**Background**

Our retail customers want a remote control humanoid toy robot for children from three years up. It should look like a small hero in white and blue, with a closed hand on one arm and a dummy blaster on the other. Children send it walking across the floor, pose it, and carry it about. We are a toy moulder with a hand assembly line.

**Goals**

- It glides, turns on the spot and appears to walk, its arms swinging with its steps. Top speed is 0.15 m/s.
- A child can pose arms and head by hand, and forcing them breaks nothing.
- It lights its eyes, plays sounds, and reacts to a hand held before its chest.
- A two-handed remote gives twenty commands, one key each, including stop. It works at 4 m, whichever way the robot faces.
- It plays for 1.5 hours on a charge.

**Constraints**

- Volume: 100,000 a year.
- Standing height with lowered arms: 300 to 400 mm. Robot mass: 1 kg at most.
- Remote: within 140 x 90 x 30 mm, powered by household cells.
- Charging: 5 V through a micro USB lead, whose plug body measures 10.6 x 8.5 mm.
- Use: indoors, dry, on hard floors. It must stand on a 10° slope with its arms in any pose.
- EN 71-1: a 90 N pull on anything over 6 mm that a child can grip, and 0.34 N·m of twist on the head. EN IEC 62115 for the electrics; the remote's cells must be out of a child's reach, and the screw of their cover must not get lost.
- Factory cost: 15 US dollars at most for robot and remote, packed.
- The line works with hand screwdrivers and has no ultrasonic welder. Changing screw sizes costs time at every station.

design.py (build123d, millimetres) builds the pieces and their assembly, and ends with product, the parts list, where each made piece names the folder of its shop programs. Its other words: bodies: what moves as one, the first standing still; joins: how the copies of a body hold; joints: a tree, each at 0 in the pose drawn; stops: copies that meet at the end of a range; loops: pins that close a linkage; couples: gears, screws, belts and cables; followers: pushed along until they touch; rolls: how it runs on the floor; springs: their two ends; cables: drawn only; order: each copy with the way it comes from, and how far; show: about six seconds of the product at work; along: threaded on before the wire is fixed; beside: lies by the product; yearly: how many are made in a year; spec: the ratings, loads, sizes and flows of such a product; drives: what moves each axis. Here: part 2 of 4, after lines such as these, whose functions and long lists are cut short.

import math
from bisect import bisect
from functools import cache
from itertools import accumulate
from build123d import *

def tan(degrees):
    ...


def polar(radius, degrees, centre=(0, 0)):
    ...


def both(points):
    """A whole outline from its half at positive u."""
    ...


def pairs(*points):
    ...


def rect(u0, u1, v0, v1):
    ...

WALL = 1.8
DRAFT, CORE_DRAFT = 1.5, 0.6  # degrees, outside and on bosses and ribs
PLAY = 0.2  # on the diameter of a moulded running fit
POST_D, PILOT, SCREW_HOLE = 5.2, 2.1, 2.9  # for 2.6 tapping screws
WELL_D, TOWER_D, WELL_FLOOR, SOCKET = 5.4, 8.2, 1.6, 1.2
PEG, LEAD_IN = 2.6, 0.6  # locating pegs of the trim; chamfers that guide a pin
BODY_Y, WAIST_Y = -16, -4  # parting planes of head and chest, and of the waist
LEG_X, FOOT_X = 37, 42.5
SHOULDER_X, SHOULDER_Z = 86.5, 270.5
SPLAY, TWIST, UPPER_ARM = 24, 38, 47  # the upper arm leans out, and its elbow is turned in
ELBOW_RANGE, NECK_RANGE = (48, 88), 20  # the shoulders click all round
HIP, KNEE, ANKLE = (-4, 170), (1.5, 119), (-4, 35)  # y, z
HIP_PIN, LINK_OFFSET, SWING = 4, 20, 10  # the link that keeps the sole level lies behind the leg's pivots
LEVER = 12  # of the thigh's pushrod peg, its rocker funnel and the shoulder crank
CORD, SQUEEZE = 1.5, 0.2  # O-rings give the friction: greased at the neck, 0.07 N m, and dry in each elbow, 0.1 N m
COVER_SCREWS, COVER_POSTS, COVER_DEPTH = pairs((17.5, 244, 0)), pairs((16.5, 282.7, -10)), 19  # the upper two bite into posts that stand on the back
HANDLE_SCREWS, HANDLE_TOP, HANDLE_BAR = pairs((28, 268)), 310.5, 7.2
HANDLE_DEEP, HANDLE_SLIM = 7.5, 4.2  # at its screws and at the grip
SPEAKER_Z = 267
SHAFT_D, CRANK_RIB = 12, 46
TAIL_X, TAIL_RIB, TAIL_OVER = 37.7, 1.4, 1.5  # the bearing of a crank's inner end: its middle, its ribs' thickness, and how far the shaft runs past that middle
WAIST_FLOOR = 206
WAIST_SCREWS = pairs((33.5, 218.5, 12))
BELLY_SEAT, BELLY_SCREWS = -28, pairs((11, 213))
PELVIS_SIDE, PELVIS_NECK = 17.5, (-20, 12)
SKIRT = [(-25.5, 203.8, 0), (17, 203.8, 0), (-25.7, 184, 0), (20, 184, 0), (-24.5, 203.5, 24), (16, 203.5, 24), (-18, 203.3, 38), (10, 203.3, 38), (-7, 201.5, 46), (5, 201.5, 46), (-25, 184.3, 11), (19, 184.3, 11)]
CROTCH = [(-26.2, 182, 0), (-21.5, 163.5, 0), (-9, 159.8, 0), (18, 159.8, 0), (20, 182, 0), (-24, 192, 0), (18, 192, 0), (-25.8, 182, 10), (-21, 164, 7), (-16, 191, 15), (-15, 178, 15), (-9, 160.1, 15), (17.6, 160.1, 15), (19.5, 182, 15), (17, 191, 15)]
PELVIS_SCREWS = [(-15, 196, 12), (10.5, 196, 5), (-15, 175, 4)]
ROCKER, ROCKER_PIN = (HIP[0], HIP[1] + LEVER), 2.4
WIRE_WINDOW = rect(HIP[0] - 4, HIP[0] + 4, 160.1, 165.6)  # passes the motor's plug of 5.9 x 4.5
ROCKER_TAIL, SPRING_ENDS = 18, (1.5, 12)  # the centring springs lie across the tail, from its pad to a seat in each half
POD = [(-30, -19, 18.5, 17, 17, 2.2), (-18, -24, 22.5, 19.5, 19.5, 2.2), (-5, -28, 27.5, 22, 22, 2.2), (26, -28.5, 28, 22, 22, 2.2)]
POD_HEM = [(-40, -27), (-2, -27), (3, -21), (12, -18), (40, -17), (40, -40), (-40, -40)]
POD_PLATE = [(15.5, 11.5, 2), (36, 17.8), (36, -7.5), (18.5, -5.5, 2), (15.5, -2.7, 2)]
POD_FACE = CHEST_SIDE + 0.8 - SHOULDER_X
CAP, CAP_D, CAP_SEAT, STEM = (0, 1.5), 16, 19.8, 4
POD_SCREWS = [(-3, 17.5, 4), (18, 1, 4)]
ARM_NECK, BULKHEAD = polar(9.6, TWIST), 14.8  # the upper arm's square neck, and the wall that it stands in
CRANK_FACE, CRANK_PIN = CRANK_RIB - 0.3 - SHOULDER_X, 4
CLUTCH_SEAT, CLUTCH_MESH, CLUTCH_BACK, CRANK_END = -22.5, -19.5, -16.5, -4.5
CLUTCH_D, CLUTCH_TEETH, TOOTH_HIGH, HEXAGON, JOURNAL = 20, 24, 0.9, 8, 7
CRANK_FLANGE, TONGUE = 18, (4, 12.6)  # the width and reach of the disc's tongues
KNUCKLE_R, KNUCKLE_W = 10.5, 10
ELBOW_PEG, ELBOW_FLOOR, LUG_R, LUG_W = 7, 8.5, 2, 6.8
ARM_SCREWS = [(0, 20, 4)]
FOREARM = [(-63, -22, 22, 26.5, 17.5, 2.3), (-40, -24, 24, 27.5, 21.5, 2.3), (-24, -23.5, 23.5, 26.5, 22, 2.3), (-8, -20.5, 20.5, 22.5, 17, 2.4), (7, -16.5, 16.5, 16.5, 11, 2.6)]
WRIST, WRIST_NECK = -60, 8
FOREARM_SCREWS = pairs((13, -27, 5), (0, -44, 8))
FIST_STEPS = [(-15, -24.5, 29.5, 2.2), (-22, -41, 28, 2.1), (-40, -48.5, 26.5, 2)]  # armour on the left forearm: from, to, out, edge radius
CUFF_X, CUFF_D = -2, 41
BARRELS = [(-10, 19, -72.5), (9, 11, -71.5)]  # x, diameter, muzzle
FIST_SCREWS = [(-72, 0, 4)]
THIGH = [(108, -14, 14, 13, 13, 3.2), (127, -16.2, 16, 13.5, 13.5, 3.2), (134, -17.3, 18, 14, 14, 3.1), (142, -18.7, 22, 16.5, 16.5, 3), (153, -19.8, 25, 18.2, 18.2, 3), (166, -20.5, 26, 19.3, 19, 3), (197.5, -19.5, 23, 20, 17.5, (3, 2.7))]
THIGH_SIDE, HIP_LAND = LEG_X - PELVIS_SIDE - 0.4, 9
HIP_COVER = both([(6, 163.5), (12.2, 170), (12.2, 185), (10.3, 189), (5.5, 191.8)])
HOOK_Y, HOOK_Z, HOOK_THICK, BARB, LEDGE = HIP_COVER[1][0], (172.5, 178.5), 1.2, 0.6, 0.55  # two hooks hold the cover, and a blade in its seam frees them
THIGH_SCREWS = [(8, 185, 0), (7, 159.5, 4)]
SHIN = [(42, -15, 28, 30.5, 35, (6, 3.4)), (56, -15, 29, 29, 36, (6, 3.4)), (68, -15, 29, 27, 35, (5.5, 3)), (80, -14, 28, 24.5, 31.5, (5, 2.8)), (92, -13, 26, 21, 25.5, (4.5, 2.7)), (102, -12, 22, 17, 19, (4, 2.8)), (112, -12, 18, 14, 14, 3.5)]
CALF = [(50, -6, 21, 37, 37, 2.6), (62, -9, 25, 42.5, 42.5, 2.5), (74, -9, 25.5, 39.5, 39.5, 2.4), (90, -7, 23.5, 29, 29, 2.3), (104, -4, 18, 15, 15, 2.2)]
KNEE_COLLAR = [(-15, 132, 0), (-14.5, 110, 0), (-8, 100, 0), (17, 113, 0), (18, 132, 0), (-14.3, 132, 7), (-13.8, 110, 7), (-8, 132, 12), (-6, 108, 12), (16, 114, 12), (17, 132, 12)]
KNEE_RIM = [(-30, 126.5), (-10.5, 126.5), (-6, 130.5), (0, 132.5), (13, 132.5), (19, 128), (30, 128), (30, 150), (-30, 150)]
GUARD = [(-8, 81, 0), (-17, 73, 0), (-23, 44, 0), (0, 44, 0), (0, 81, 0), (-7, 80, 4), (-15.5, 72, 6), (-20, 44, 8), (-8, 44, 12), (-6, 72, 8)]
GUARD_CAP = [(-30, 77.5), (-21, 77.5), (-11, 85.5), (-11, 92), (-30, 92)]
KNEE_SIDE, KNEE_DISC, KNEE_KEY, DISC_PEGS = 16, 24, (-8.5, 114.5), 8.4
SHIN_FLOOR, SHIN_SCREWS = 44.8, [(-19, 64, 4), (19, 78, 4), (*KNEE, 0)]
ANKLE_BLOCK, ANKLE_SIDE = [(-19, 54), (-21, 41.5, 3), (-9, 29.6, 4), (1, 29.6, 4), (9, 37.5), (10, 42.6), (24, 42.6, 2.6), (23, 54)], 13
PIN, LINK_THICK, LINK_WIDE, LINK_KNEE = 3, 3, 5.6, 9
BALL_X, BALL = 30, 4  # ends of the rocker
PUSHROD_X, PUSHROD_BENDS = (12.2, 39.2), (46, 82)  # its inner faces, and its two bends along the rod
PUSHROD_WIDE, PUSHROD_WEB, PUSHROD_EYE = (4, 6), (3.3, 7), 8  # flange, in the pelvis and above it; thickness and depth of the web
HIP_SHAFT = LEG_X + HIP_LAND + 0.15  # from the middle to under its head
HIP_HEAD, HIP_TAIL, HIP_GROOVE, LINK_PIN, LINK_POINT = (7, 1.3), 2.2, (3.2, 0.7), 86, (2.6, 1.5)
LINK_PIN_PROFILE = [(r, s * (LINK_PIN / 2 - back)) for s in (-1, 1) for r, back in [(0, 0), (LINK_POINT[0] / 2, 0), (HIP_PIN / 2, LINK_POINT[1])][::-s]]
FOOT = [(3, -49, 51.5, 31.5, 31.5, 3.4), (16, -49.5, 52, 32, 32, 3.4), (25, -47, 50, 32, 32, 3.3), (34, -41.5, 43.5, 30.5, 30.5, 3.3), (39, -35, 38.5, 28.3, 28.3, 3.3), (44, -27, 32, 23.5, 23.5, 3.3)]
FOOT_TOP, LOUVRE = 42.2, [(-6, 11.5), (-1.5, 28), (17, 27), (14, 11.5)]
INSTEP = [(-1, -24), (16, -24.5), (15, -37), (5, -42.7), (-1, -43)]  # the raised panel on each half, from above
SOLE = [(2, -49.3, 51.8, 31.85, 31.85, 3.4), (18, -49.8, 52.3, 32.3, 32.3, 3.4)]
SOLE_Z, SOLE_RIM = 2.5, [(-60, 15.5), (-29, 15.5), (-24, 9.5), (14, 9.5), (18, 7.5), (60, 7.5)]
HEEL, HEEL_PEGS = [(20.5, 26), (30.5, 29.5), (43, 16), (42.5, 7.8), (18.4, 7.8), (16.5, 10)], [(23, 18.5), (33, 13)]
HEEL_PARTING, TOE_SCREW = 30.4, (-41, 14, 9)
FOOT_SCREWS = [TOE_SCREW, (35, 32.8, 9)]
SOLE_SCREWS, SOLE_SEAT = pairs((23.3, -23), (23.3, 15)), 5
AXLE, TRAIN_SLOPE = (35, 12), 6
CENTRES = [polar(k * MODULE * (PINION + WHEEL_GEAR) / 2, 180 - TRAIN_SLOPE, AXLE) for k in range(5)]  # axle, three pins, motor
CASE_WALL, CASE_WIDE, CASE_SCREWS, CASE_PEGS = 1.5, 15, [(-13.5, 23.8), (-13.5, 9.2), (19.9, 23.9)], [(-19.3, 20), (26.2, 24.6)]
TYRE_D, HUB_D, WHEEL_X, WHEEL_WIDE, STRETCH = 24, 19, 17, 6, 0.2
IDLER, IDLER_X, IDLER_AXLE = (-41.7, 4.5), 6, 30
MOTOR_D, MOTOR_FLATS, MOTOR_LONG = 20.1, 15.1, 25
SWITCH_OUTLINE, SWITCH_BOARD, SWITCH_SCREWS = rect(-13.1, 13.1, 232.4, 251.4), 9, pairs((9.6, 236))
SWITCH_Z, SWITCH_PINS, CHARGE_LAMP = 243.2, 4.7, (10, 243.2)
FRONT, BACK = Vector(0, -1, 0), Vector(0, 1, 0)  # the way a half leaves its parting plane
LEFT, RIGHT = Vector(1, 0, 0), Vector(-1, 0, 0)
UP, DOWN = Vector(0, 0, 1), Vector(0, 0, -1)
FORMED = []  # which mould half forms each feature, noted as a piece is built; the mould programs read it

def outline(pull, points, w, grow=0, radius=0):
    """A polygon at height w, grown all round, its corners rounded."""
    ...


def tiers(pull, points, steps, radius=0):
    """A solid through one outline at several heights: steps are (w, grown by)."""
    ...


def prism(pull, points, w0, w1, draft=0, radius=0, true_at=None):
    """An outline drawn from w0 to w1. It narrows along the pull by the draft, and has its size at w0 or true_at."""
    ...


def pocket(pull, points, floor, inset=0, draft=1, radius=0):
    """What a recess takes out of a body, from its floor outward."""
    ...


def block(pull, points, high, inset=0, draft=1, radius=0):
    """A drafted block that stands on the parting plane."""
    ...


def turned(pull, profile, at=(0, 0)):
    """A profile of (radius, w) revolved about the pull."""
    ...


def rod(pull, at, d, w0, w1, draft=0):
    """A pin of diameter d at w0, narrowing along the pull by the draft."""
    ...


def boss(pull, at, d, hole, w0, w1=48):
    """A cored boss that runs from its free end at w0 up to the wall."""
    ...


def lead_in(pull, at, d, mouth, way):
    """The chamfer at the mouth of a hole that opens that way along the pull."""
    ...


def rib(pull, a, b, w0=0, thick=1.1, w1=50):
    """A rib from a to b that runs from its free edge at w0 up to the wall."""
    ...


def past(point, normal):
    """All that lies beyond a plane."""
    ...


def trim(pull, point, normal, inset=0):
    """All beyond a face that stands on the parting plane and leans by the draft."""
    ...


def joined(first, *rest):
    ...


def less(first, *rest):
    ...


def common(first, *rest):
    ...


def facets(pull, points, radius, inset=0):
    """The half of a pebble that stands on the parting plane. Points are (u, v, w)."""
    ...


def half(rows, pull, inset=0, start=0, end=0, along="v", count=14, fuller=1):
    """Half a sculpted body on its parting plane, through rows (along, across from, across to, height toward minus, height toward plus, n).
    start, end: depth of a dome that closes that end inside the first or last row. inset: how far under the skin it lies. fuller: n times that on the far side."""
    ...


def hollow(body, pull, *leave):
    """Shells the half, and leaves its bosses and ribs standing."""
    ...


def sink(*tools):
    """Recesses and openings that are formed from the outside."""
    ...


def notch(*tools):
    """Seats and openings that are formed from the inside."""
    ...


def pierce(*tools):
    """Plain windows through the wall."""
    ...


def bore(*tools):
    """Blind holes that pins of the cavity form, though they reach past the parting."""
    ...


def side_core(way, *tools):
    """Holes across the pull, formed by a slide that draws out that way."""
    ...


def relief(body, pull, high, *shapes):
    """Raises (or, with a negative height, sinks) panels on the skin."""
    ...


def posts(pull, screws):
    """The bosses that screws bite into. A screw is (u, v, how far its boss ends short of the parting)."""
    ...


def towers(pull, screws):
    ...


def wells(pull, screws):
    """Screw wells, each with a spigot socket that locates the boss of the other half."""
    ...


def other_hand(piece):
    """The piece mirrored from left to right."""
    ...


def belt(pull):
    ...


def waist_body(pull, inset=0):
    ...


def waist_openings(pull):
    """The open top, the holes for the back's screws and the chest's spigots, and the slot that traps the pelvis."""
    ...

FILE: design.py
@cache
def make_waist_back():
    with BuildPart() as waist:
        add(waist_body(BACK))
        belt(BACK)
        hollow(waist_body, BACK, *towers(BACK, WAIST_SCREWS))
        wells(BACK, WAIST_SCREWS)
        waist_openings(BACK)
        pierce(prism(BACK, rect(-31.5, 31.5, 239.9, 255), 5, 15))  # room for the main board
    return waist.part


@cache
def belly_body(pull, inset=0):
    top = facets(pull, pairs((19, 223, 0), (19, 213, 0), (18.5, 222.7, 10), (18.5, 215, 8.5), (0, 222.6, 13.5), (0, 215, 11)), 2, inset)
    middle = facets(pull, pairs((20, 214.5, 0), (26.8, 211.5, 0), (26.8, 206, 0), (21, 203, 0), (25, 210.5, 3), (17, 212.3, 10), (0, 212, 12.6), (16, 204.6, 7), (0, 203.6, 9)), 2.1, inset)
    low = facets(pull, pairs((25, 205, 0), (22.3, 198, 0), (10.3, 192, 0), (20, 202, 2.5), (13, 200.6, 5), (0, 200, 6.2), (9, 193, 0.5)), 2.2, inset)
    return joined(top, middle, low, *([prism(pull, both([(17.9, 211.5), (18.7, 216)]), 0, 7.8, 2)] if inset else []))


@cache
def make_belly_plate():
    with BuildPart() as belly:
        add(belly_body(FRONT))
        add(prism(FRONT, both([(3.6, 215), (7.2, 219.8), (3.6, 224.6)]), 12.5, 16.8, 8))  # hexagonal buckle
        relief(belly_body, FRONT, 0.5, prism(FRONT, both([(7.5, 204.4), (9, 212.8)]), 9, 17, 3))  # middle panel
        hollow(belly_body, FRONT, *(boss(FRONT, p, POST_D, PILOT, 0) for p in BELLY_SCREWS))
    return belly.part


@cache
def cover_body(pull, inset=0):
    return facets(pull, pairs((20.3, 234, 0), (20.3, 284, 0), (19.6, 234.8, COVER_DEPTH - 4), (19.6, 275, COVER_DEPTH - 4), (12, 283.4, COVER_DEPTH - 4), (19.8, 283.5, 8)), 4, inset)


@cache
def make_back_cover():
    """It shuts the cell in, and holds the speaker and the switch board"""
    inside = COVER_DEPTH - WALL
    with BuildPart() as cover:
        add(cover_body(BACK))
        hollow(cover_body, BACK, *(rod(BACK, s, TOWER_D, -1, 30, -CORE_DRAFT) for s in COVER_SCREWS), *(rod(BACK, s, TOWER_D - 0.3, -s[2] - SOCKET, 30, -CORE_DRAFT) for s in COVER_POSTS),
               turned(BACK, [(16, inside - 1), (18.1, inside - 1), (18.2, inside - 3), (19.2, inside - 3), (19.3, 25), (15.9, 25)], (0, SPEAKER_Z)),
               *(boss(BACK, p, POST_D, PILOT, SWITCH_BOARD) for p in SWITCH_SCREWS), *(rib(BACK, (x, z), (x * 1.4, z), 0.5, 4) for x, z, _ in COVER_SCREWS))
        notch(*(rod(FRONT, s, POST_D + 0.1, s[2], 1, -1) for s in COVER_POSTS))
        for s in COVER_SCREWS + COVER_POSTS:
            seat = WELL_FLOOR - s[2]
            FORMED.append(("pin", rod(BACK, s, WELL_D + 0.8, seat - 0.5, 30, -CORE_DRAFT)))
            pierce(turned(BACK, [(0, -1), (SCREW_HOLE / 2, -1), (SCREW_HOLE / 2, seat), (WELL_D / 2, seat), (WELL_D / 2 + 0.3, 30), (0, 30)], s))
        pierce(*(prism(BACK, rect(-w, w, SPEAKER_Z + dz - 0.9, SPEAKER_Z + dz + 0.9), inside - 0.5, 25, radius=0.8) for dz, w in ((-12, 8), (-8, 12), (-4, 14), (0, 14.5), (4, 14), (8, 12), (12, 8))))
        pierce(prism(BACK, rect(-4.5, 4.5, SWITCH_Z - 2, SWITCH_Z + 2), inside - 1, 25, radius=0.5), rod(BACK, CHARGE_LAMP, 2.2, inside - 1, 25))
        notch(prism(BACK, rect(-5.9, 5.9, 228, 233), -1, SWITCH_BOARD + 5.6, 1))
    return cover.part


@cache
def make_handle():
    """A loop of channel section, open to the back and deepest where it is screwed on."""
    x = HANDLE_SCREWS[0][0]
    loop = both([(x + HANDLE_BAR / 2, 258.5, 3), (x + HANDLE_BAR / 2, 273, 30), (x + HANDLE_BAR / 2 - 1, HANDLE_TOP, 10)])
    window = both([(x - HANDLE_BAR / 2, 250, 1), (x - HANDLE_BAR / 2, HANDLE_TOP - HANDLE_BAR, 3.6)])
    flank = [(-1, 250), (HANDLE_DEEP, 250), (HANDLE_DEEP, 273, 12), (HANDLE_SLIM, 286, 12), (HANDLE_SLIM, HANDLE_TOP + 2), (-1, HANDLE_TOP + 2)]
    with BuildPart() as handle:
        add(common(tiers(BACK, loop, [(0, -0.8), (0.8, 0), (HANDLE_DEEP + 1, -0.15)]), prism(LEFT, flank, -40, 40)))
        pierce(prism(BACK, window, -1, HANDLE_DEEP + 1, -1))
        pierce(less(tiers(BACK, loop, [(2, -2.1), (HANDLE_DEEP + 1, -1.95)]), tiers(BACK, window, [(1, 2.15), (HANDLE_DEEP + 2, 2)])))
        pierce(*(turned(BACK, [(0, -1), (SCREW_HOLE / 2, -1), (SCREW_HOLE / 2, 2), (2.5, 2), (2.58, HANDLE_DEEP + 1), (0, HANDLE_DEEP + 1)], p) for p in HANDLE_SCREWS))
    return handle.part


@cache
def pelvis_body(pull, inset=0):
    thigh = rod(pull, (1.5, 175), 49 + 2 * inset, PELVIS_SIDE - inset, 60, -1)
    body = joined(less(facets(pull, SKIRT, 2, inset), thigh), facets(pull, CROTCH, 2.45, inset))
    return joined(body, block(pull, rect(*PELVIS_NECK, 198, 214), PELVIS_SIDE - 0.1, inset, CORE_DRAFT))


def pelvis_half(pull, bosses, pin_hole):
    """Two ribs and the link pin's boss cradle the pushrod's hub until the thigh's peg finds it."""
    (y, z), link = ROCKER, (HIP[0] + LINK_OFFSET, HIP[1])
    front, floor = HIP[0] + LEVER - PUSHROD_EYE / 2 - 1.2, HIP[1] - polar(LEVER, SWING)[1] - PUSHROD_EYE / 2 - 0.9
    with BuildPart(mode=Mode.PRIVATE) as shell:
        add(pelvis_body(pull))
        add(prism(pull, [(-28.2, 175.5), (-29.3, 182.5), (-27.5, 183), (-26.3, 176)], 0, 3))  # buckle tab
        hollow(pelvis_body, pull, *bosses, boss(pull, HIP, HIP_PIN + 3.4, HIP_PIN + 0.6, 9), rod(pull, link, HIP_PIN + 3, 12, 20, -CORE_DRAFT),
               *(boss(pull, (y + ROCKER_TAIL, z), d, hole, SPRING_ENDS[1] - long) for d, hole, long in ((7.2, 3.4, 0), (4.6, 2.4, 2.5))),
               *(rib(pull, (y - 4.4, z + s * 3.3), (y + 2.55, z + s * 3.3), thick=1.8) for s in (1, -1)),
               rib(pull, (front, floor - 0.55), (front, HIP[1] + 1), 8), rib(pull, (front, floor), (link[0] - 3, floor), 8))
        sink(trim(pull, (0, 0, WAIST_FLOOR + 4), (0, 0, 1)))
        add(prism(pull, rect(PELVIS_NECK[0] + 1, PELVIS_NECK[1] - 1, WAIST_FLOOR + WALL + 0.3, WAIST_FLOOR + 3.6), PELVIS_SIDE - 1, PELVIS_SIDE + 2.6))  # flange in the waist
        notch(rod(UP, (0, y), ROCKER_PIN + PLAY, z - 4.8, z + 4.8))
        pierce(rod(pull, HIP, HIP_PIN + 0.15, 14, 19), rod(pull, link, pin_hole, 11, 19), prism(pull, WIRE_WINDOW, 13, 19, radius=1),
               swing_slot(pull, LEVER, CRANK_PIN, 0.8, 14, 19), prism(pull, rect(y - 4.4, y + 4.4, z - 2.3, z + 2.3), 14, 19, radius=1))
        pierce(lead_in(pull, HIP, HIP_PIN + 0.15, PELVIS_SIDE, 1), lead_in(pull, HIP, HIP_PIN + 0.3, 9, -1), lead_in(pull, link, pin_hole, 12, -1))
    return shell.part


def swing_slot(pull, radius, pin, beyond, w0, w1):
    """The slot for a pin that lies at that radius behind the hip. It ends that far beyond the leg's swing."""
    near, rise = polar(radius, SWING)
    y, wide, long = HIP[0] + (radius + near) / 2, pin / 2 + 0.45, rise + pin / 2 + beyond
    return prism(pull, rect(y - wide, y + wide, HIP[1] - long, HIP[1] + long), w0, w1, CORE_DRAFT, pin / 2 + 0.2, (w0 + w1) / 2)


@cache
def make_pelvis_left():
    """It grips the link pin's knurl."""
    with BuildPart() as pelvis:
        add(pelvis_half(LEFT, posts(LEFT, PELVIS_SCREWS), HIP_PIN - 0.06))
    return pelvis.part


@cache
def make_pelvis_right():
    with BuildPart() as pelvis:
        add(pelvis_half(RIGHT, towers(RIGHT, PELVIS_SCREWS), HIP_PIN + 0.15))
        wells(RIGHT, PELVIS_SCREWS)
    return pelvis.part


# ---------------------------------------------------------------- arms
@cache
def pod_skin(pull, inset=0):
    return half(POD, pull, inset, end=25, count=20)


@cache
def pod_body(pull, inset=0):
    level = Rot(0, SPLAY, 0)
    hub = less(rod(RIGHT, (0, 0), 28.6 - 2 * inset, 15, 35, 5), past((0, 0, 0), -pull))
    body = joined(pod_skin(pull, inset), level * less(hub, trim(pull, (POD_FACE, 0, 0), (-1, 0, 0), inset)))
    return less(body, rod(pull, CAP, CAP_D + 3 + 2 * inset, CAP_SEAT - inset, 30, -20)) if pull == FRONT else body


def pod_half(pull, bosses):
    """A wall holds the upper arm; one rib turns on the clutch plate, and the next has the slots for the disc's tongues."""
    level, slot = Rot(0, SPLAY, 0), (TONGUE[0] + PLAY) / 2
    with BuildPart(mode=Mode.PRIVATE) as shell:
        add(pod_body(pull))
        relief(pod_skin, pull, 1.1, prism(pull, POD_PLATE, 0, 26, 2))
        hollow(pod_body, pull, *bosses, rib(pull, (-30, 0.8 - BULKHEAD), (30, 0.8 - BULKHEAD), thick=1.5),
               *(level * rib(pull, (x, low), (x, 22), thick=1.4) for x, low in ((CLUTCH_SEAT + 1.1, -20), (CLUTCH_BACK - 0.7, -23))))
        sink(prism(pull, POD_HEM, 0, 30, -1))
        notch(level * rod(RIGHT, (0, 0), SHAFT_D + PLAY, 26.9, 31), level * rod(LEFT, (0, 0), CLUTCH_D + PLAY, CLUTCH_SEAT, CLUTCH_MESH),
              level * rod(LEFT, (0, 0), CLUTCH_D + 3 * PLAY, CLUTCH_MESH + 1, CLUTCH_BACK + 1), level * prism(LEFT, rect(-slot, slot, -TONGUE[1] - 0.4, TONGUE[1] + 0.4), CLUTCH_MESH + 1, CLUTCH_BACK + 1),
              Rot(0, 0, -TWIST) * prism(DOWN, rect(-ARM_NECK[0] - 0.05, ARM_NECK[0] + 0.05, -ARM_NECK[1] - 0.05, ARM_NECK[1] + 0.05), BULKHEAD - 2.2, BULKHEAD + 0.6))
    return shell.part


@cache
def make_left_pod_front():
    with BuildPart() as pod:
        add(pod_half(FRONT, posts(FRONT, POD_SCREWS)))
        relief(pod_skin, FRONT, 0.6, less(rod(FRONT, CAP, CAP_D + 7, 17, 26, 3), rod(FRONT, CAP, CAP_D + 3.6, 16, 27, -8)))  # rim round the cap
        relief(pod_skin, FRONT, -0.4, *(prism(FRONT, rect(CAP[0] - 3.2, CAP[0] - 1.8, CAP[1] + s * 12, CAP[1] + s * 16), 10, 26, -2, 0.6) for s in (1, -1)))
        relief(pod_skin, FRONT, -0.1, *(rod(FRONT, (19, z), 3, 10, 26, -2) for z in (8.5, -1.5)))
        pierce(rod(FRONT, CAP, STEM + 0.1, CAP_SEAT - 3, CAP_SEAT + 1))
    return pod.part


@cache
def make_left_pod_back():
    with BuildPart() as pod:
        add(pod_half(BACK, towers(BACK, POD_SCREWS)))
        wells(BACK, POD_SCREWS)
    return pod.part


def make_right_pod_front():
    return other_hand(make_left_pod_front())


def make_right_pod_back():
    return other_hand(make_left_pod_back())


@cache
def make_shoulder_cap():
    with BuildPart() as cap:
        with BuildSketch(Plane.XZ):
            with BuildLine():
                Polyline((CAP_D / 2 - 0.1, 1.6), (CAP_D / 2, 0), (STEM / 2, 0), (STEM / 2 - 0.05, -2.2), (STEM / 2 - 0.3, -2.5), (0, -2.5), (0, 3.6))
                TangentArc((0, 3.6), (CAP_D / 2 - 0.1, 1.6), tangent=(1, 0))
            make_face()
        revolve()
        pierce(*(prism(UP, rect(-9, 9, s * 0.5, s * 1.2), 2.6, 4) for s in (1, -1)))
        notch(rod(UP, (0, 0), 1.8, -3, 1, 1))
    return cap.part


@cache
def make_crank():
    """It rocks between chest and back, borne on both sides of its lever; its hexagon carries the clutch plate and its flange holds the pod on.
    The lever lies all in front of the shaft's rear half, so the crank slides in along its open bearings until its pin is in the pushrod"""
    tail = TAIL_X - TAIL_OVER - SHOULDER_X
    with BuildPart() as crank:
        with BuildSketch(Plane.YZ.offset(CRANK_FACE)):
            Circle(8)
            with Locations((-LEVER, 0)):
                Circle(3.5)
            make_hull()
            with Locations((-1.5, 0)):
                Rectangle(20, 20, align=(Align.MIN, Align.CENTER), mode=Mode.SUBTRACT)
        extrude(amount=-3.1)
        add(tiers(UP, rect(CRANK_FACE - 3.1, CRANK_FACE, -20, 20), [(-9, -0.1), (0, 0), (9, -0.1)]), mode=Mode.INTERSECT)
        add(turned(LEFT, [(0, CRANK_FACE - 6.8), (CRANK_PIN / 2 - 0.4, CRANK_FACE - 6.8), (CRANK_PIN / 2, CRANK_FACE - 6.4), (CRANK_PIN / 2, CRANK_FACE - 1), (0, CRANK_FACE - 1)], (-LEVER, 0)))
        add(turned(LEFT, [(0, tail), (SHAFT_D / 2 - 0.4, tail), (SHAFT_D / 2, tail + 0.4), (SHAFT_D / 2, CLUTCH_SEAT), (JOURNAL / 2, CLUTCH_SEAT), (JOURNAL / 2, CRANK_END - 0.4), (JOURNAL / 2 - 0.4, CRANK_END), (0, CRANK_END)]))
        add(turned(LEFT, [(r, POD_FACE + WALL + w) for r, w in ((5, 0.2), (CRANK_FLANGE / 2, 0.4), (CRANK_FLANGE / 2, 2.4), (5, 2.8))]))
        with BuildSketch(Plane.YZ.offset(CLUTCH_SEAT)):
            RegularPolygon(HEXAGON / 2, 6, major_radius=False)
        extrude(amount=CLUTCH_MESH - CLUTCH_SEAT - 0.8)
        side_core(RIGHT, turned(LEFT, [(0, tail - 0.1), (3.9, tail - 0.1), (3.45, CLUTCH_SEAT - 2), (1.6, CLUTCH_SEAT - 2), (1.5, CLUTCH_MESH - 0.8), (0, CLUTCH_MESH - 0.8)]))
        side_core(LEFT, rod(RIGHT, (0, 0), PILOT, -CRANK_END, -CLUTCH_MESH - 1, CORE_DRAFT))
    return crank.part


def clutch_face(hole):
    """A ring of radial teeth whose pitch plane is z = 0, on a disc below it."""
    reach, step = CLUTCH_D / 2 + 1, 360 / CLUTCH_TEETH
    with BuildPart(mode=Mode.PRIVATE) as ring:
        add(turned(UP, [(0, -1), (5.6, -1), (5.6, 0.2), (CLUTCH_D / 2, 0.38), (CLUTCH_D / 2, CLUTCH_SEAT - CLUTCH_MESH), (0, CLUTCH_SEAT - CLUTCH_MESH)]))
        gap = Wire.make_polygon([(*polar(reach, -step / 2), TOOTH_HIGH / 2), (reach, 0, -TOOTH_HIGH / 2), (*polar(reach, step / 2), TOOTH_HIGH / 2)])
        with PolarLocations(0, CLUTCH_TEETH):
            add(Solid.make_loft([Vertex(0, 0, 0), gap]), mode=Mode.SUBTRACT)
        pierce(hole)
    return ring.part


@cache
def make_clutch_plate():
    """It sits on the crank's hexagon against a shoulder, and never slides"""
    with BuildPart() as plate:
        add(clutch_face(prism(UP, [polar((HEXAGON + PLAY / 2) / math.sqrt(3), a) for a in range(0, 360, 60)], -5, 2)))
    return plate.part


@cache
def make_clutch_disc():
    """It rides over the plate's greased teeth when the arm is forced. Its tongues slide in the pod farther out than the teeth bear, so friction can't lock it"""
    with BuildPart() as disc:
        add(clutch_face(rod(UP, (0, 0), JOURNAL + PLAY, -5, 2)))
        add([prism(UP, rect(-TONGUE[0] / 2, TONGUE[0] / 2, s * (CLUTCH_D / 2 - 1), s * TONGUE[1]), CLUTCH_SEAT - CLUTCH_MESH, -0.8) for s in (1, -1)])
    return disc.part


@cache
def upper_arm_body(pull, inset=0):
    top, i = UPPER_ARM - BULKHEAD - 0.2, inset
    tube = turned(UP, [(0, 11.2 + i), (13.2 - i / 2, 11.5 + i), (14.7 - i, 13 + i / 2), (14.7 - i, 23.5 - i / 2), (13 - i, 25.4 - i / 2), (13 - i, top - 0.3 - i), (0, top - i)])
    knuckle = turned(pull, [(0, 0), (KNUCKLE_R - i, 0), (KNUCKLE_R - 0.15 - i, KNUCKLE_W - 3 - i / 2), (KNUCKLE_R - 2.5 - i / 2, KNUCKLE_W - 0.3 - i), (0, KNUCKLE_W - i)])
    necks = block(pull, rect(-8.6, 6.5, 3, 16), KNUCKLE_W - 1.5, i), block(pull, rect(-ARM_NECK[1], ARM_NECK[1], 27, top + 2.2 + 1.7), ARM_NECK[0], i, CORE_DRAFT)
    return joined(less(tube, past((0, 0, 0), -pull)), knuckle, *necks)


def upper_arm_half(pull, bosses):
    flange, middle = UPPER_ARM - BULKHEAD + 2, sum(ELBOW_RANGE) / 2
    reach = (ELBOW_FLOOR - WALL - LUG_R) / math.sin(math.radians(ELBOW_RANGE[1] - middle))
    with BuildPart(mode=Mode.PRIVATE) as shell:
        add(upper_arm_body(pull))
        add(Rot(90 - middle, 0, 0) * block(pull, rect(-reach - LUG_R, -8, -LUG_R, LUG_R), LUG_W, 0, CORE_DRAFT, LUG_R - 0.05))  # stop lug
        hollow(upper_arm_body, pull, *bosses)
        add(block(pull, rect(-9, 9, flange, flange + 1.8), 10.5, 0, CORE_DRAFT))
        add(turned(pull, [(0, KNUCKLE_W - 1), (ELBOW_PEG / 2, KNUCKLE_W - 1), (ELBOW_PEG / 2, KNUCKLE_W + 2.7), (ELBOW_PEG / 2 - 0.4, KNUCKLE_W + 3.1), (0, KNUCKLE_W + 3.1)]))
        notch(rod(pull, (0, 0), ELBOW_PEG - 3.2, KNUCKLE_W - 3, KNUCKLE_W + 1.4, 2))
    return shell.part


@cache
def make_upper_arm():
    with BuildPart() as arm:
        add(upper_arm_half(LEFT, posts(LEFT, ARM_SCREWS)))
    return arm.part


@cache
def make_upper_arm_cover():
    with BuildPart() as arm:
        add(upper_arm_half(RIGHT, towers(RIGHT, ARM_SCREWS)))
        wells(RIGHT, ARM_SCREWS)
    return arm.part


@cache
def forearm_skin(pull, inset=0):
    return half(FOREARM, pull, inset, end=7, count=14)


def forearm_core(pull, inset, front, *extras):
    """The forearm with its chamfered front and the hollow of the elbow."""
    cone = half([(front - 4, -14.5, 14.5, 19, 13, 2.3), (front + 76, -90, 90, 99, 93, 2.3)], pull, inset, count=4)
    body = joined(less(common(forearm_skin(pull, inset), cone), trim(pull, (0, front, 0), (0, -1, 0), inset)), *extras)
    return less(body, pocket(pull, [(-15.4, -17.2, 7.6), (15.4, -17.2, 7.6), (15.4, -9), (26, -3), (26, 20), (-26, 20), (-26, -3), (-15.4, -9)], ELBOW_FLOOR, inset)) if pull == UP else body


@cache
def fist_arm_body(pull, inset=0):
    if pull == UP:
        bevel = Vector(0, -0.6, 1).normalized()
        return less(forearm_core(pull, inset, WRIST), past(Vector(0, WRIST, 12.8) - bevel * inset, bevel))
    return forearm_core(pull, inset, WRIST, *(facets(pull, [(x, y + way * w / 50, w) for y, way in ((a - 2, -1), (b + 2, 1)) for x, w in ((10, 0), (out - r, 0), (out - r - 4.5, 15 + r / 2), (10, 17))], r, inset) for a, b, out, r in FIST_STEPS))


def sight_body(pull, inset=0):
    return facets(pull, [(x + way * w / 50, y, w) for x, way in ((-8.4, 1), (-1.6, -1)) for y, w in ((-53.3, 11), (-53, 22.5), (-44, 26.8), (-33, 26.5), (-25, 21), (-24.5, 11))], 2.2, inset)


@cache
def gun_arm_body(pull, inset=0):
    cuff = less(turned(FRONT, [(0, 51), (CUFF_D / 2 + 0.2 - inset, 53), (CUFF_D / 2 - inset, -WRIST - 1.2 - inset / 2), (CUFF_D / 2 - 1.5 - inset / 2, -WRIST - 0.4 - inset), (0, -WRIST - inset)], (CUFF_X, 0)), past((0, 0, 0), -pull))
    if pull == UP:
        return forearm_core(pull, inset, WRIST + 4, cuff, sight_body(pull, inset))
    keel = facets(pull, [(x, y, w) for x, y, w in pairs((4, -53, 0), (3.8, -52.5, 27), (1, -48, 30.5), (1, -34, 30.5), (3.8, -24, 23), (4, -23, 0))], 2.2, inset)
    fin = facets(pull, [(x, y + way * w / 50, w) for y, way in ((-50, 1), (-33, -1)) for x, w in ((-10, 0), (-28, 0), (-27.5, 7), (-10, 13))], 2.1, inset)
    return forearm_core(pull, inset, WRIST + 4, cuff, keel, fin)


def forearm_half(body, pull, *shelves):
    """Two ribs squeeze the O-rings on the elbow's pegs; the lug of the upper arm stops on the floor above and on three ribs below."""
    bosses = posts(pull, FOREARM_SCREWS) if pull == UP else [*towers(pull, FOREARM_SCREWS), *(rib(pull, (x, -17), (x, -11.2), ELBOW_FLOOR - WALL, 1.4) for x in (-5.5, 0, 5.5))]
    bosses += [rib(pull, (-14, WRIST + WALL + 3), (11, WRIST + WALL + 3), 3)] * (body == gun_arm_body)  # behind the barrel's flange
    bearing, gland = (ELBOW_PEG + PLAY) / 2, ELBOW_PEG / 2 + CORD * (1 - SQUEEZE)
    seat = [(KNUCKLE_R + 0.3, 0.2), (gland, 0.2), (gland, CORD + 0.3), (bearing, CORD + 0.3), (bearing, 3.4), (0, 3.4)]
    with BuildPart(mode=Mode.PRIVATE) as shell:
        add([body(pull), *(prism(pull, shelf, 0, 1.6, radius=2) for shelf in shelves)])
        hollow(body, pull, *bosses, *(rib(pull, (s * (KNUCKLE_W + 1.65), -20), (s * (KNUCKLE_W + 1.65), 9), thick=2.3) for s in (1, -1)))
        notch(turned(LEFT, [(r, -KNUCKLE_W - out) for r, out in seat[::-1]] + [(r, KNUCKLE_W + out) for r, out in seat]))
        if pull == UP:
            notch(prism(pull, rect(-KNUCKLE_W - 0.3, KNUCKLE_W + 0.3, -9.5, 12), -1, ELBOW_FLOOR + 0.5, CORE_DRAFT))
        else:
            wells(pull, FOREARM_SCREWS)
    return shell.part


def diamond(size, y0, y1):
    return prism(BACK, [polar(size, a) for a in range(0, 360, 90)], y0, y1)


@cache
def make_fist_arm_top():
    with BuildPart() as arm:
        add(forearm_half(fist_arm_body, UP, *(rect(17, out, b, a) for a, b, out, _ in FIST_STEPS)))
        oval = lambda grow: prism(UP, rect(1 - grow, 12 + grow, -37 - grow, -21 + grow), 12, 30, 2, 5.4 + grow)
        relief(forearm_skin, UP, 0.8, less(oval(2), oval(0)))
        notch(diamond(WRIST_NECK + 0.1, WRIST - 1, WRIST + 3))
    return arm.part


@cache
def make_fist_arm_bottom():
    with BuildPart() as arm:
        add(forearm_half(fist_arm_body, DOWN))
        notch(diamond(WRIST_NECK + 0.1, WRIST - 1, WRIST + 3))
    return arm.part


def barrel_web(grow, w0, w1, draft=0):
    return prism(FRONT, rect(BARRELS[0][0], BARRELS[1][0], -3 - grow, 3 + grow), w0, w1, draft)


def barrel_seat():
    notch(joined(barrel_web(0.05, -WRIST - 3, 1 - WRIST), *(rod(FRONT, (x, 0), d + 0.05, -WRIST - 3, 1 - WRIST) for x, d, _ in BARRELS)))


@cache
def make_gun_arm_top():
    with BuildPart() as arm:
        add(forearm_half(gun_arm_body, UP, rect(-30.1, -17, -52.1, -30.9)))
        relief(forearm_skin, UP, 0.9, prism(UP, [(7, -46), (17, -46), (17, -36), (7, -33)], 10, 30, 2, 1.5))
        relief(sight_body, UP, -0.5, *(prism(UP, rect(-7.5, -2.5, y, y + 1), 25, 35, -2) for y in (-39, -36.5, -34)), *(prism(UP, rect(x, x + 0.9, -54.3, -51), 23, 35, -2) for x in (-7.7, -5.4, -3.1)))
        barrel_seat()
    return arm.part


@cache
def make_gun_arm_bottom():
    with BuildPart() as arm:
        add(forearm_half(gun_arm_body, DOWN))
        barrel_seat()
    return arm.part


@cache
def make_twin_barrel():
    """A dummy with closed muzzles; its flange is trapped behind the cuff. The big barrel's slots run out at the muzzle ring's step"""
    root = -WRIST - WALL - 2.2
    with BuildPart() as gun:
        add(barrel_web(0, root, 6 - WRIST, 1))
        for x, d, muzzle in BARRELS:
            add(turned(FRONT, [(0, root), (d / 2, root), (d / 2 - 0.13, -muzzle - 4), (d / 2 - 0.55, -muzzle - 4), (d / 2 - 0.6, -muzzle - 0.6), (d / 2 - 1, -muzzle), (d / 2 - 1.6, -muzzle), (d / 2 - 2, -muzzle - 0.7), (0, -muzzle - 0.7)], (x, 0)))
        x, d, muzzle = BARRELS[0]
        pierce(*(prism(FRONT, [polar(r, a + t * 9, (x, 0)) for r, t in ((d / 2 - 0.35, -1), (d / 2 + 1, -1), (d / 2 + 1, 1), (d / 2 - 0.35, 1))], 2.5 - WRIST, -muzzle - 3.9, -CORE_DRAFT) for a in range(45, 360, 45)))
        add(prism(FRONT, rect(-17, 13, -11, 11), root, root + 1.5, radius=7))
        notch(*(rod(FRONT, (x, 0), d - 3.4, root - 1, -muzzle - 2.4, 1) for x, d, muzzle in BARRELS), prism(FRONT, rect(-4, 7, -1.4, 1.4), root - 1, 4.2 - WRIST, 1))
    return gun.part


@cache
def finger_body(pull, inset=0):
    return facets(pull, [(-84.5, -8.6, 0), (-85, 13, 0), (-94.5, 15, 0), (-96.5, 11, 0), (-96, -5.5, 0), (-92, -8.6, 0), (-84.6, -8.3, 8.5), (-85, 10.5, 9), (-91, 11, 8.6), (-91, -7.6, 8), (-95.8, 11, 3), (-95.5, -5, 3)], 2.6, inset)

@cache
def fist_body(pull, inset=0):
    palm = facets(pull, [(WRIST - 2.7, -12, 0), (WRIST - 2.7, 11, 0), (-76, 13, 0), (-78.5, 12, 0), (-78.5, -12, 0), (WRIST - 2.9, -11.6, 9.5), (WRIST - 2.9, 9, 9.5), (-73, 10.5, 9.5), (-78.2, 9, 9.3), (-78.2, -11.6, 9.3)], 2.5, inset)
    neck = less(diamond(WRIST_NECK - inset * 1.3, WRIST - 5, WRIST + 3.7 + inset), past((0, 0, 0), -pull))
    if pull == LEFT:
        extra = facets(pull, [(y, z, w) for y, z in ((WRIST - 4.3, -10), (WRIST - 4.3, 5.5), (-69, 5.4), (-71.6, 1), (-71.6, -6), (-69, -9.9)) for w in (0, 11.2)], 4, inset)
        extra = common(extra, block(pull, rect(-80, WRIST - 0.3, -20, 20), 20, inset))
    else:
        extra = facets(pull, [(-69, 8, 0), (-69, 7.8, 9), (-86, 13.5, 0), (-86, 12, 11), (-86, 7, 11), (-70, 3, 9), (-86.2, 4, 0)], 3.2, inset)  # thumb
    return joined(palm, finger_body(pull, inset), block(pull, rect(-88, -76, -9.5, 12), 9.6, inset), neck, extra)


def fist_half(pull, bosses):
    with BuildPart(mode=Mode.PRIVATE) as shell:
        add(fist_body(pull))
        if pull == LEFT:
            relief(finger_body, pull, -0.8, *(prism(pull, rect(-102, -83.5, z - 0.5, z + 0.5), -1, 14, -2) for z in (9.5, 3, -3.5)), prism(pull, rect(-91.5, -90.7, -14, 20), -1, 14, -2))
        hollow(fist_body, pull, *bosses)
        add(less(diamond(WRIST_NECK + 2.6, WRIST, WRIST + 4), diamond(WRIST_NECK - 1, WRIST - 1, WRIST + 5), past((0, 0, 0), -pull), trim(pull, (0, WRIST + WALL + 0.3, 0), FRONT)))
        sink(trim(pull, (0, WRIST + 3.6, 0), BACK))
    return shell.part


@cache
def make_fist():
    with BuildPart() as fist:
        add(fist_half(LEFT, posts(LEFT, FIST_SCREWS)))
    return fist.part


@cache
def make_palm():
    with BuildPart() as palm:
        add(fist_half(RIGHT, towers(RIGHT, FIST_SCREWS)))
        wells(RIGHT, FIST_SCREWS)
    return palm.part

# ---------------------------------------------------------------- legs
@cache
def thigh_body(pull, inset=0):
    skin = half(THIGH, pull, inset, end=22, count=24)
    return less(skin, tiers(pull, HIP_COVER, [(HIP_LAND - inset, 0.1 + inset), (25, 0.3 + inset)], 2) if pull == LEFT else past(pull * (THIGH_SIDE - inset), pull))


def thigh_half(pull, *bosses):
    guide, face = rib(pull, (11, 151), (20, 151), LINK_THICK / 2 + 0.3), HIP_LAND if pull == LEFT else THIGH_SIDE
    with BuildPart(mode=Mode.PRIVATE) as shell:
        add(thigh_body(pull))
        relief(thigh_body, pull, 0.9, prism(pull, rect(-22, -11, 126.9, 129.3), 0, 9.6, 1))  # ledge over the knee
        hollow(thigh_body, pull, *bosses, guide, rod(pull, HIP, HIP_PIN + 3.4, face - 6, 25, -CORE_DRAFT),
               *(rib(pull, (y, HIP[1] - 3.5), (y, HIP[1] + 1.5), 0.2) for y in (HIP[0] + LINK_OFFSET - 5.7, HIP[0] + LINK_OFFSET + 5.4)))  # keep the link's eye in line with its pin
        sink(trim(pull, (0, 0, 110), (0, 0, -1)))
        notch(rod(pull, HIP, HIP_PIN + 0.3, face - 7, face + 1, CORE_DRAFT))
        pierce(lead_in(pull, HIP, HIP_PIN + 0.2, face, 1), lead_in(pull, HIP, HIP_PIN + 0.3, face - 6, -1))
        pierce(rod(pull, KNEE, POST_D + 0.45 if pull == LEFT else TOWER_D + 0.65, 9, 16), rod(pull, KNEE_KEY, 4.1, 8, 16))
    return shell.part


@cache
def make_left_thigh():
    with BuildPart() as thigh:
        add(thigh_half(LEFT, *posts(LEFT, THIGH_SCREWS)))
        notch(*(prism(LEFT, rect(s * (HOOK_Y - HOOK_THICK - 0.9), s * (HOOK_Y + BARB + 0.3), HOOK_Z[0] - 0.4, HOOK_Z[1] + 0.4), HIP_LAND - 3, HIP_LAND + LEDGE) for s in (1, -1)))
    return thigh.part


@cache
def make_left_thigh_cover():
    """The inner half: its peg lifts the arm's pushrod, its funnel takes the rocker's ball, and the link pin stops it at the ends of a padded slot."""
    (y, z), peg, ball = ROCKER, (HIP[0] + LEVER, HIP[1]), LEG_X - BALL_X
    funnel = lambda wall, start: Solid.make_loft([outline(RIGHT, rect(y - a, y + a, z - b + 0.1, z + b + 0.1), w, wall, 1) for w, a, b in
                                                  ((ball - start, BALL / 2 + 0.09, 2.3), (ball + 1.5, BALL / 2 + 0.14, 2.35), (THIGH_SIDE + 1, 4.8, 2.8))], ruled=True)
    pad = prism(RIGHT, rect(HIP[0] + LINK_OFFSET - 4.2, HIP[0] + LINK_OFFSET + 4, HIP[1] - 7.6, HIP[1] + 7.6), 14.5, 25, -DRAFT, 4)
    with BuildPart() as thigh:
        add(thigh_half(RIGHT, *towers(RIGHT, THIGH_SCREWS), funnel(1.4, 2.5), pad))
        wells(RIGHT, THIGH_SCREWS)
        add(turned(RIGHT, [(0, THIGH_SIDE - 1.5), (CRANK_PIN / 2, THIGH_SIDE - 1.5), (CRANK_PIN / 2 - 0.08, THIGH_SIDE + 7), (0.4, THIGH_SIDE + 9.5), (0, THIGH_SIDE + 9.5)], peg))
        pierce(funnel(0, 2.5), prism(RIGHT, WIRE_WINDOW, 13, 22, radius=1))
        FORMED.append(("pin", funnel(0.6, 2.5)))
        notch(swing_slot(RIGHT, LINK_OFFSET, HIP_PIN, 0.1, 13, 20))
    return thigh.part


def make_right_thigh():
    return other_hand(make_left_thigh())


def make_right_thigh_cover():
    return other_hand(make_left_thigh_cover())


@cache
def hip_cover_body(pull, inset=0):
    skirt = inset * HOOK_THICK / WALL
    return common(tiers(pull, HIP_COVER, [(HIP_LAND, -skirt), (25, -0.18 - skirt)], 2), half(THIGH, pull, inset * 0.8 - 0.4, end=22, count=24))


@cache
def make_left_hip_cover():
    """It follows the thigh's skin, and hides the end of the hip shaft."""
    back = HOOK_Y - HOOK_THICK
    hook = [(0.5, back + 0.1), (-1.6, back + 0.15), (-1.6, HOOK_Y - 0.3), (-0.2, HOOK_Y + BARB), (LEDGE - 0.2, HOOK_Y + BARB), (LEDGE - 0.2, HOOK_Y - 0.1), (0.5, HOOK_Y - 0.1)]
    with BuildPart() as cover:
        add(hip_cover_body(LEFT))
        hollow(hip_cover_body, LEFT)
        notch(*(prism(LEFT, rect(s * (back - 0.5), s * (HOOK_Y + 0.5), z, z + way * 1.2), HIP_LAND - 1, HIP_LAND + 5.8) for s in (1, -1) for z, way in zip(HOOK_Z, (-1, 1))))
        add([prism(UP, [(HIP_LAND + w, s * y) for w, y in hook], *HOOK_Z) for s in (1, -1)])
    return cover.part


def make_right_hip_cover():
    return other_hand(make_left_hip_cover())


@cache
def calf_skin(pull, inset=0):
    return half(CALF, pull, inset, start=4, count=16)


def guard_body(pull, inset=0):
    return facets(pull, GUARD, 8, inset)


@cache
def shin_body(pull, inset=0):
    floor = [trim(pull, (0, ANKLE[0], SHIN_FLOOR), (0, s * tan(7), -1), inset) for s in (1, -1)]
    body = joined(half(SHIN, pull, inset), guard_body(pull, inset), facets(pull, KNEE_COLLAR, 4, inset), *([calf_skin(pull, inset)] if pull == LEFT else []))
    return joined(less(body, *floor), block(pull, ANKLE_BLOCK, ANKLE_SIDE, inset))


def shin_half(pull, bosses):
    with BuildPart(mode=Mode.PRIVATE) as shell:
        add(shin_body(pull))
        relief(guard_body, pull, 0.5, prism(pull, GUARD_CAP, 0, 16, 1))
        hollow(shin_body, pull, *bosses, rod(pull, KNEE_KEY, 3.9, 9.5, 20, -CORE_DRAFT), rod(pull, ANKLE, 6, ANKLE_SIDE - 5, ANKLE_SIDE, -CORE_DRAFT))
        sink(prism(pull, KNEE_RIM, 0, 30, -1), common(rod(pull, KNEE, KNEE_DISC + 0.3, KNEE_SIDE, 22), past((0, 0, 112), DOWN)))
        notch(rod(pull, ANKLE, PIN + PLAY + 0.05, ANKLE_SIDE - 5.5, ANKLE_SIDE + 0.3, CORE_DRAFT), prism(pull, rect(11.2, 20.6, 41.6, 45.6), -1, LINK_THICK / 2 + 0.4), rod(UP, (0, -14), 5, 31, 41))
        pierce(*(rod(pull, (KNEE[0], KNEE[1] + s * DISC_PEGS), PEG + 0.1, KNEE_SIDE - 2.5, KNEE_SIDE + 1) for s in (1, -1)))
    return shell.part


@cache
def make_left_shin():
    with BuildPart() as shin:
        add(shin_half(LEFT, posts(LEFT, SHIN_SCREWS)))
        relief(calf_skin, LEFT, -0.7, *(prism(LEFT, [(y, 56.5), (y + 2, 56.5), (y + 6, 67), (y + 4, 67)], 30, 50, -2, 0.8) for y in (-1, 3.5, 8)))
    return shin.part


@cache
def make_left_shin_cover():
    with BuildPart() as shin:
        add(shin_half(RIGHT, towers(RIGHT, SHIN_SCREWS)))
        wells(RIGHT, SHIN_SCREWS)
    return shin.part


def make_right_shin():
    return other_hand(make_left_shin())


def make_right_shin_cover():
    return other_hand(make_left_shin_cover())


def knee_disc(centre):
    r = KNEE_DISC / 2
    with BuildPart(mode=Mode.PRIVATE) as disc:
        with BuildSketch(Plane.XZ):
            with BuildLine():
                Polyline((r - 3, 2.3), (r - 3.6, 1.6), (7.6, 1.6), (7, 2.3), (6, 2.3), (5.4, 1.7))
                TangentArc((0, 3.2), (5.4, 1.7), tangent=(1, 0))
                Polyline((0, 3.2), (0, 0), (r, 0), (r - 0.1, 1.2))
                ThreePointArc((r - 0.1, 1.2), (r - 1.3, 2.5), (r - 3, 2.3))
            make_face()
        revolve()
        add([rod(UP, (s * DISC_PEGS, 0), PEG, -1.6, 0.5) for s in (1, -1)])
        if centre:
            pierce(rod(UP, (0, 0), centre, -1, 4))
    return disc.part


@cache
def make_knee_disc():
    return knee_disc(0)


@cache
def make_knee_ring():
    """The inner disc leaves the knee's screw open."""
    return knee_disc(WELL_D + 0.6)


@cache
def make_leg_link():
    """With the leg it forms a parallelogram, which keeps the body upright"""
    y, r = HIP[0] + LINK_OFFSET, LINK_WIDE / 2
    path = [(y, HIP[1]), (y, 156), (LINK_KNEE, 133), (LINK_KNEE, 68), (y, 50), (y, ANKLE[1])]
    with BuildPart() as link:
        with BuildSketch(Plane.YZ):
            Polygon(*((u + r, v) for u, v in path[::-1]), *((u - r, v) for u, v in path), align=None)
            for end, pin in ((path[0], HIP_PIN), (path[-1], PIN)):
                with Locations(end):
                    Circle(pin / 2 + 2.3)
                    Circle((pin + PLAY) / 2, mode=Mode.SUBTRACT)
        extrude(amount=LINK_THICK / 2, both=True)
        pierce(*(lead_in(LEFT, end, pin + PLAY, s * LINK_THICK / 2, s) for end, pin in ((path[0], HIP_PIN), (path[-1], PIN)) for s in (1, -1)))
    return link.part


@cache
def make_rocker():
    """It makes the legs swing against each other, and two springs on its tail bring them together as it glides, with 1.5 times the spreading moment of the body's weight.
    If both legs are forced one way, its long arms bend until the hips' stops take the load"""
    arms = [(4, -3.7), (BALL_X - 10, -2.5), (BALL_X - 1, -1.3), (BALL_X - 1, 1.3), (BALL_X - 10, 2.1), (6, 3), (3.6, 5.5), (SPRING_ENDS[0] - 0.1, ROCKER_TAIL - 3.6), (SPRING_ENDS[0] - 0.1, ROCKER_TAIL)]
    pad = [(0, 0), (3.5, 0), (3.5, SPRING_ENDS[0] - 0.03), (2.3, SPRING_ENDS[0]), (2.3, SPRING_ENDS[0] + 1.6), (1.8, SPRING_ENDS[0] + 2.2), (0, SPRING_ENDS[0] + 2.3)]
    with BuildPart() as rocker:
        add(tiers(UP, both(arms), [(-1.7, -0.05), (0, 0), (1.7, -0.05)]))
        with Locations((BALL_X, 0, 0), (-BALL_X, 0, 0)):
            Sphere(BALL / 2)
        add([turned(way, [(0, 0), (2.45, 0), (2.4, 2.2), (ROCKER_PIN / 2, 2.2), (ROCKER_PIN / 2, 4.2), (0, 4.2)]) for way in (UP, DOWN)])
        add([turned(way, pad, (ROCKER_TAIL, 0)) for way in (LEFT, RIGHT)])
    return rocker.part


def pushrod_ends():
    return Vector(0, HIP[0] + LEVER, HIP[1]), Vector(0, BODY_Y - LEVER, SHOULDER_Z)


@cache
def make_pushrod():
    """A T section, cranked out from the pelvis to the shoulder, whose web runs through both bends: the clutch's 22 N at most stress it to 12 MPa.
    The hubs of the two rods meet in the middle, and keep each other on their pegs"""
    (low, high), (first, second), long = PUSHROD_X, PUSHROD_BENDS, (pushrod_ends()[1] - pushrod_ends()[0]).length
    side = lambda a, b: [(low + a, -8), (low + a, first + 1 - a / 1.5), (high + a, second + 1 - a / 1.5), (high + a, long + 8), (high + b, long + 8), (high + b, second + 1 - b / 1.5), (low + b, first + 1 - b / 1.5), (low + b, -8)]
    eye, (slim, wide), (thick, deep) = (CRANK_PIN + PLAY) / 2, PUSHROD_WIDE, PUSHROD_WEB
    web = [(low + 1, 0), (low - deep, 0), (low - deep, first + 2, 10), (high - deep, second + 2, 4), (high + 0.2, second + 7), (high + 1, second + 7), (high + 1, second + 0.5), (low + 1, first + 0.5)]
    with BuildPart() as pushrod:
        with BuildSketch(Plane.YZ):
            Polygon(*both([(slim / 2, 0), (slim / 2, 21), (wide / 2, 33), (wide / 2, long)]), align=None)
            with Locations((0, 0), (0, long)):
                Circle(PUSHROD_EYE / 2)
            with Locations((0, long)):
                Circle(eye, mode=Mode.SUBTRACT)
        extrude(amount=50)
        add(prism(BACK, side(0, 3), -6, 6), mode=Mode.INTERSECT)
        add(common(prism(BACK, web, -6, 6), prism(RIGHT, rect(-thick / 2, thick / 2, -8, long), -high - 2, 0, CORE_DRAFT)))
        add(rod(RIGHT, (0, 0), 6.9, -low - 0.5, -0.15, CORE_DRAFT))
        bore(turned(LEFT, [(0, 1.8), (eye - 0.2, 1.8), (eye, low - 2), (eye, low + 2.1), (eye + 0.9, low + 3), (eye + 0.9, low + 4), (0, low + 4)]))
        pierce(lead_in(LEFT, (0, long), 2 * eye - 0.4, high + 3, 1))
        FORMED.append(("core", prism(BACK, side(1.5, -60)[:4] + [(0, long + 8), (0, -8)], -5, 5)))
    return pushrod.part


def shaft(d, low, high):
    """A length of wire with chamfered ends."""
    return turned(UP, [(0, low), (d * 0.4, low), (d / 2, low + d * 0.1), (d / 2, high - d * 0.1), (d * 0.4, high), (0, high)])


@cache
def make_hip_shaft():
    """Headed at one end, with a groove for a DIN 6799 clip of 3.2 at the other"""
    with BuildPart() as pin:
        add(shaft(HIP_PIN, -HIP_SHAFT - HIP_TAIL, HIP_SHAFT + 1))
        add(rod(UP, (0, 0), HIP_HEAD[0], HIP_SHAFT, HIP_SHAFT + HIP_HEAD[1]))
        add(turned(UP, rect(HIP_GROOVE[0] / 2, HIP_PIN, -HIP_SHAFT - HIP_GROOVE[1], -HIP_SHAFT)), mode=Mode.SUBTRACT)
    return pin.part


@cache
def make_link_pin():
    """It carries both links and stops both legs, and is knurled in the left half of the pelvis. Its points find the links' eyes, and end short of the hip covers' recesses"""
    with BuildPart() as pin:
        add(turned(UP, LINK_PIN_PROFILE))
    return pin.part


# ---------------------------------------------------------------- feet
@cache
def foot_skin(pull, inset=0):
    return half(FOOT, pull, inset, fuller=1.8)


@cache
def instep_body(pull, inset=0):
    return less(foot_skin(pull, inset), trim(pull, (0, -27, FOOT_TOP - 0.6), (0, -0.52, 1), inset))


@cache
def foot_body(pull, inset=0):
    return less(instep_body(pull, inset), trim(pull, (0, 0, FOOT_TOP), (0, 0, 1), inset), pocket(pull, LOUVRE, 30.6, inset, 10, 0.6))


def foot_half(pull, bosses):
    """Its bosses take the ankle's two pins and the gearbox; ribs hold the motor and the idlers' axle."""
    shift = (FOOT_X - LEG_X) * -pull.X
    side, motor, seat = ANKLE_SIDE + shift + 0.3, CENTRES[4], SOLE_SEAT + WELL_FLOOR
    link, screws = (ANKLE[0] + LINK_OFFSET, ANKLE[1]), [p for p in SOLE_SCREWS if p[0] * pull.X > 0]
    with BuildPart(mode=Mode.PRIVATE) as shell:
        add(foot_body(pull))
        relief(instep_body, pull, 0.8, less(prism(UP, [(x * pull.X, y) for x, y in INSTEP], 28, 45), trim(pull, (0, 0, FOOT_TOP - 0.1), UP)))
        add([prism(pull, rect(2 + z / 5, 12.5 + z / 5, z, z + 1.7), 29.5, 31.8, 3) for z in (15, 20.5)])
        hollow(foot_body, pull, *bosses, rod(pull, ANKLE, 6.4, side, 40, -CORE_DRAFT), rod(pull, link, 6, max(shift + 1.8, 0), 40, -CORE_DRAFT),
               *(rod(pull, p, POST_D, CASE_WIDE + 0.2, 40, -CORE_DRAFT) for p in CASE_PEGS), rib(pull, (motor[0] - 5, 12), (motor[0] - 5, 21), MOTOR_LONG + 0.15),
               rib(pull, (IDLER[0], IDLER[1] + 1.12), (IDLER[0], TOE_SCREW[1] - 1.8), IDLER_X + 6, 2),
               *(prism(pull, rect(y - 2.7, y + 2.7, seat, seat + 8), abs(x) - 2.8, 40, -CORE_DRAFT, true_at=32) for x, y in screws))
        sink(trim(pull, (0, 0, SOLE_Z + WALL), (0, 0, -1)))
        notch(prism(pull, rect(-25.5, 27.5, 38.6, 50), -1, side + 0.4, CORE_DRAFT))
        if shift + 1.8 < 0:
            add(rod(pull, link, 5.7, shift + 1.8, 1, -1.2))
        pierce(*(rod(pull, p, PIN + 0.02 + 2 * (25.3 - w) * tan(CORE_DRAFT), w, 25.3, CORE_DRAFT) for p, w in ((ANKLE, side - 0.5), (link, shift + 1.3))))
        pierce(*(rod(pull, p, PIN + 0.15, CASE_WIDE, CASE_WIDE + 4.5, CORE_DRAFT) for p in CASE_PEGS), *(rod(pull, p, PEG + 0.1, 26, 34) for p in HEEL_PEGS))
        side_core(DOWN, *(rod(UP, p, PILOT + 0.05, seat - 0.5, seat + 7, CORE_DRAFT) for p in screws))
    return shell.part


@cache
def make_left_foot():
    with BuildPart() as foot:
        add(foot_half(LEFT, posts(LEFT, FOOT_SCREWS)))
    return foot.part


@cache
def make_left_foot_cover():
    with BuildPart() as foot:
        add(foot_half(RIGHT, [*towers(RIGHT, FOOT_SCREWS), rib(RIGHT, FOOT_SCREWS[1], polar(8, 45, FOOT_SCREWS[1]), 0.5, 4.5)]))
        wells(RIGHT, FOOT_SCREWS)
    return foot.part


def make_right_foot():
    return other_hand(make_left_foot())


def make_right_foot_cover():
    return other_hand(make_left_foot_cover())


@cache
def make_left_heel_plate():
    with BuildPart() as plate:
        add(less(common(prism(LEFT, HEEL, 18, 40, 2, 0.8), foot_skin(LEFT, -1.5)), foot_skin(LEFT, -0.06)))
        add([common(rod(LEFT, p, PEG, 29, 40), foot_skin(LEFT, -0.8)) for p in HEEL_PEGS])
        FORMED.append(("core", foot_skin(LEFT, -0.7)))
    return plate.part


def make_right_heel_plate():
    return other_hand(make_left_heel_plate())


def sole_body(inset, floor):
    return less(joined(*(half(SOLE, pull, inset, count=4, fuller=1.8) for pull in (LEFT, RIGHT))), past((0, 0, floor), DOWN))


def sole(inward):
    """Its rim leaves the toe's screw open on the inner side."""
    floor, (y, z) = SOLE_Z + WALL, IDLER
    with BuildPart(mode=Mode.PRIVATE) as tray:
        add(sole_body(-1.6, SOLE_Z))
        chamfer(tray.faces().sort_by(Axis.Z)[0].edges(), 0.9)
        add(sole_body(0, floor), mode=Mode.SUBTRACT)
        FORMED.append(("core", sole_body(-0.8, floor - 0.5)))
        pierce(less(prism(UP, [(0, -50), (0.5, -53), (-0.5, -53)], 0, 18), sole_body(-1.25, 0)))  # the foot's seam runs on down the toe
        notch(prism(LEFT, SOLE_RIM + [(60, 30), (-60, 30)], -40, 40))
        notch(prism(inward, [(TOE_SCREW[0] + s * d, v, r) for s, d, v, r in ((-1, 3.1, 20, 0), (-1, 2.9, TOE_SCREW[1] - 2.9, 2.6), (1, 2.9, TOE_SCREW[1] - 2.9, 2.6), (1, 3.1, 20, 0))], 15, 40))
        add([rod(UP, p, TOWER_D, floor - 0.5, SOLE_SEAT + WELL_FLOOR - 0.02, CORE_DRAFT) for p in SOLE_SCREWS])
        add([prism(UP, rect(s * (IDLER_X + 6), s * (IDLER_AXLE / 2 + 1.6), y - 2.4, y + 2.4), floor - 0.5, z + 1) for s in (1, -1)])
        sink(*(rod(UP, p, WELL_D + 0.1, SOLE_Z - 0.5, SOLE_SEAT, CORE_DRAFT) for p in SOLE_SCREWS))
        notch(prism(UP, rect(-IDLER_AXLE / 2 - 0.3, IDLER_AXLE / 2 + 0.3, y - 1.05, y + 1.05), z - 1.02, z + 2))
        pierce(*(rod(UP, p, SCREW_HOLE, SOLE_SEAT - 1, 8) for p in SOLE_SCREWS), prism(UP, rect(-2.2, WHEEL_X, 2, 44), 0, 6, radius=1),
               *(prism(UP, rect(s * (WHEEL_X - 0.8), s * (WHEEL_X + WHEEL_WIDE + 0.8), AXLE[0] - 10.4, AXLE[0] + 10.4), 0, 5, radius=1) for s in (1, -1)),
               *(prism(UP, rect(s * (IDLER_X - 0.3), s * (IDLER_X + 5.3), y - z - 0.6, y + z + 0.6), 0, 5, radius=0.3) for s in (1, -1)))
    return tray.part


@cache
def make_left_sole():
    return sole(RIGHT)


@cache
def make_right_sole():
    return sole(LEFT)
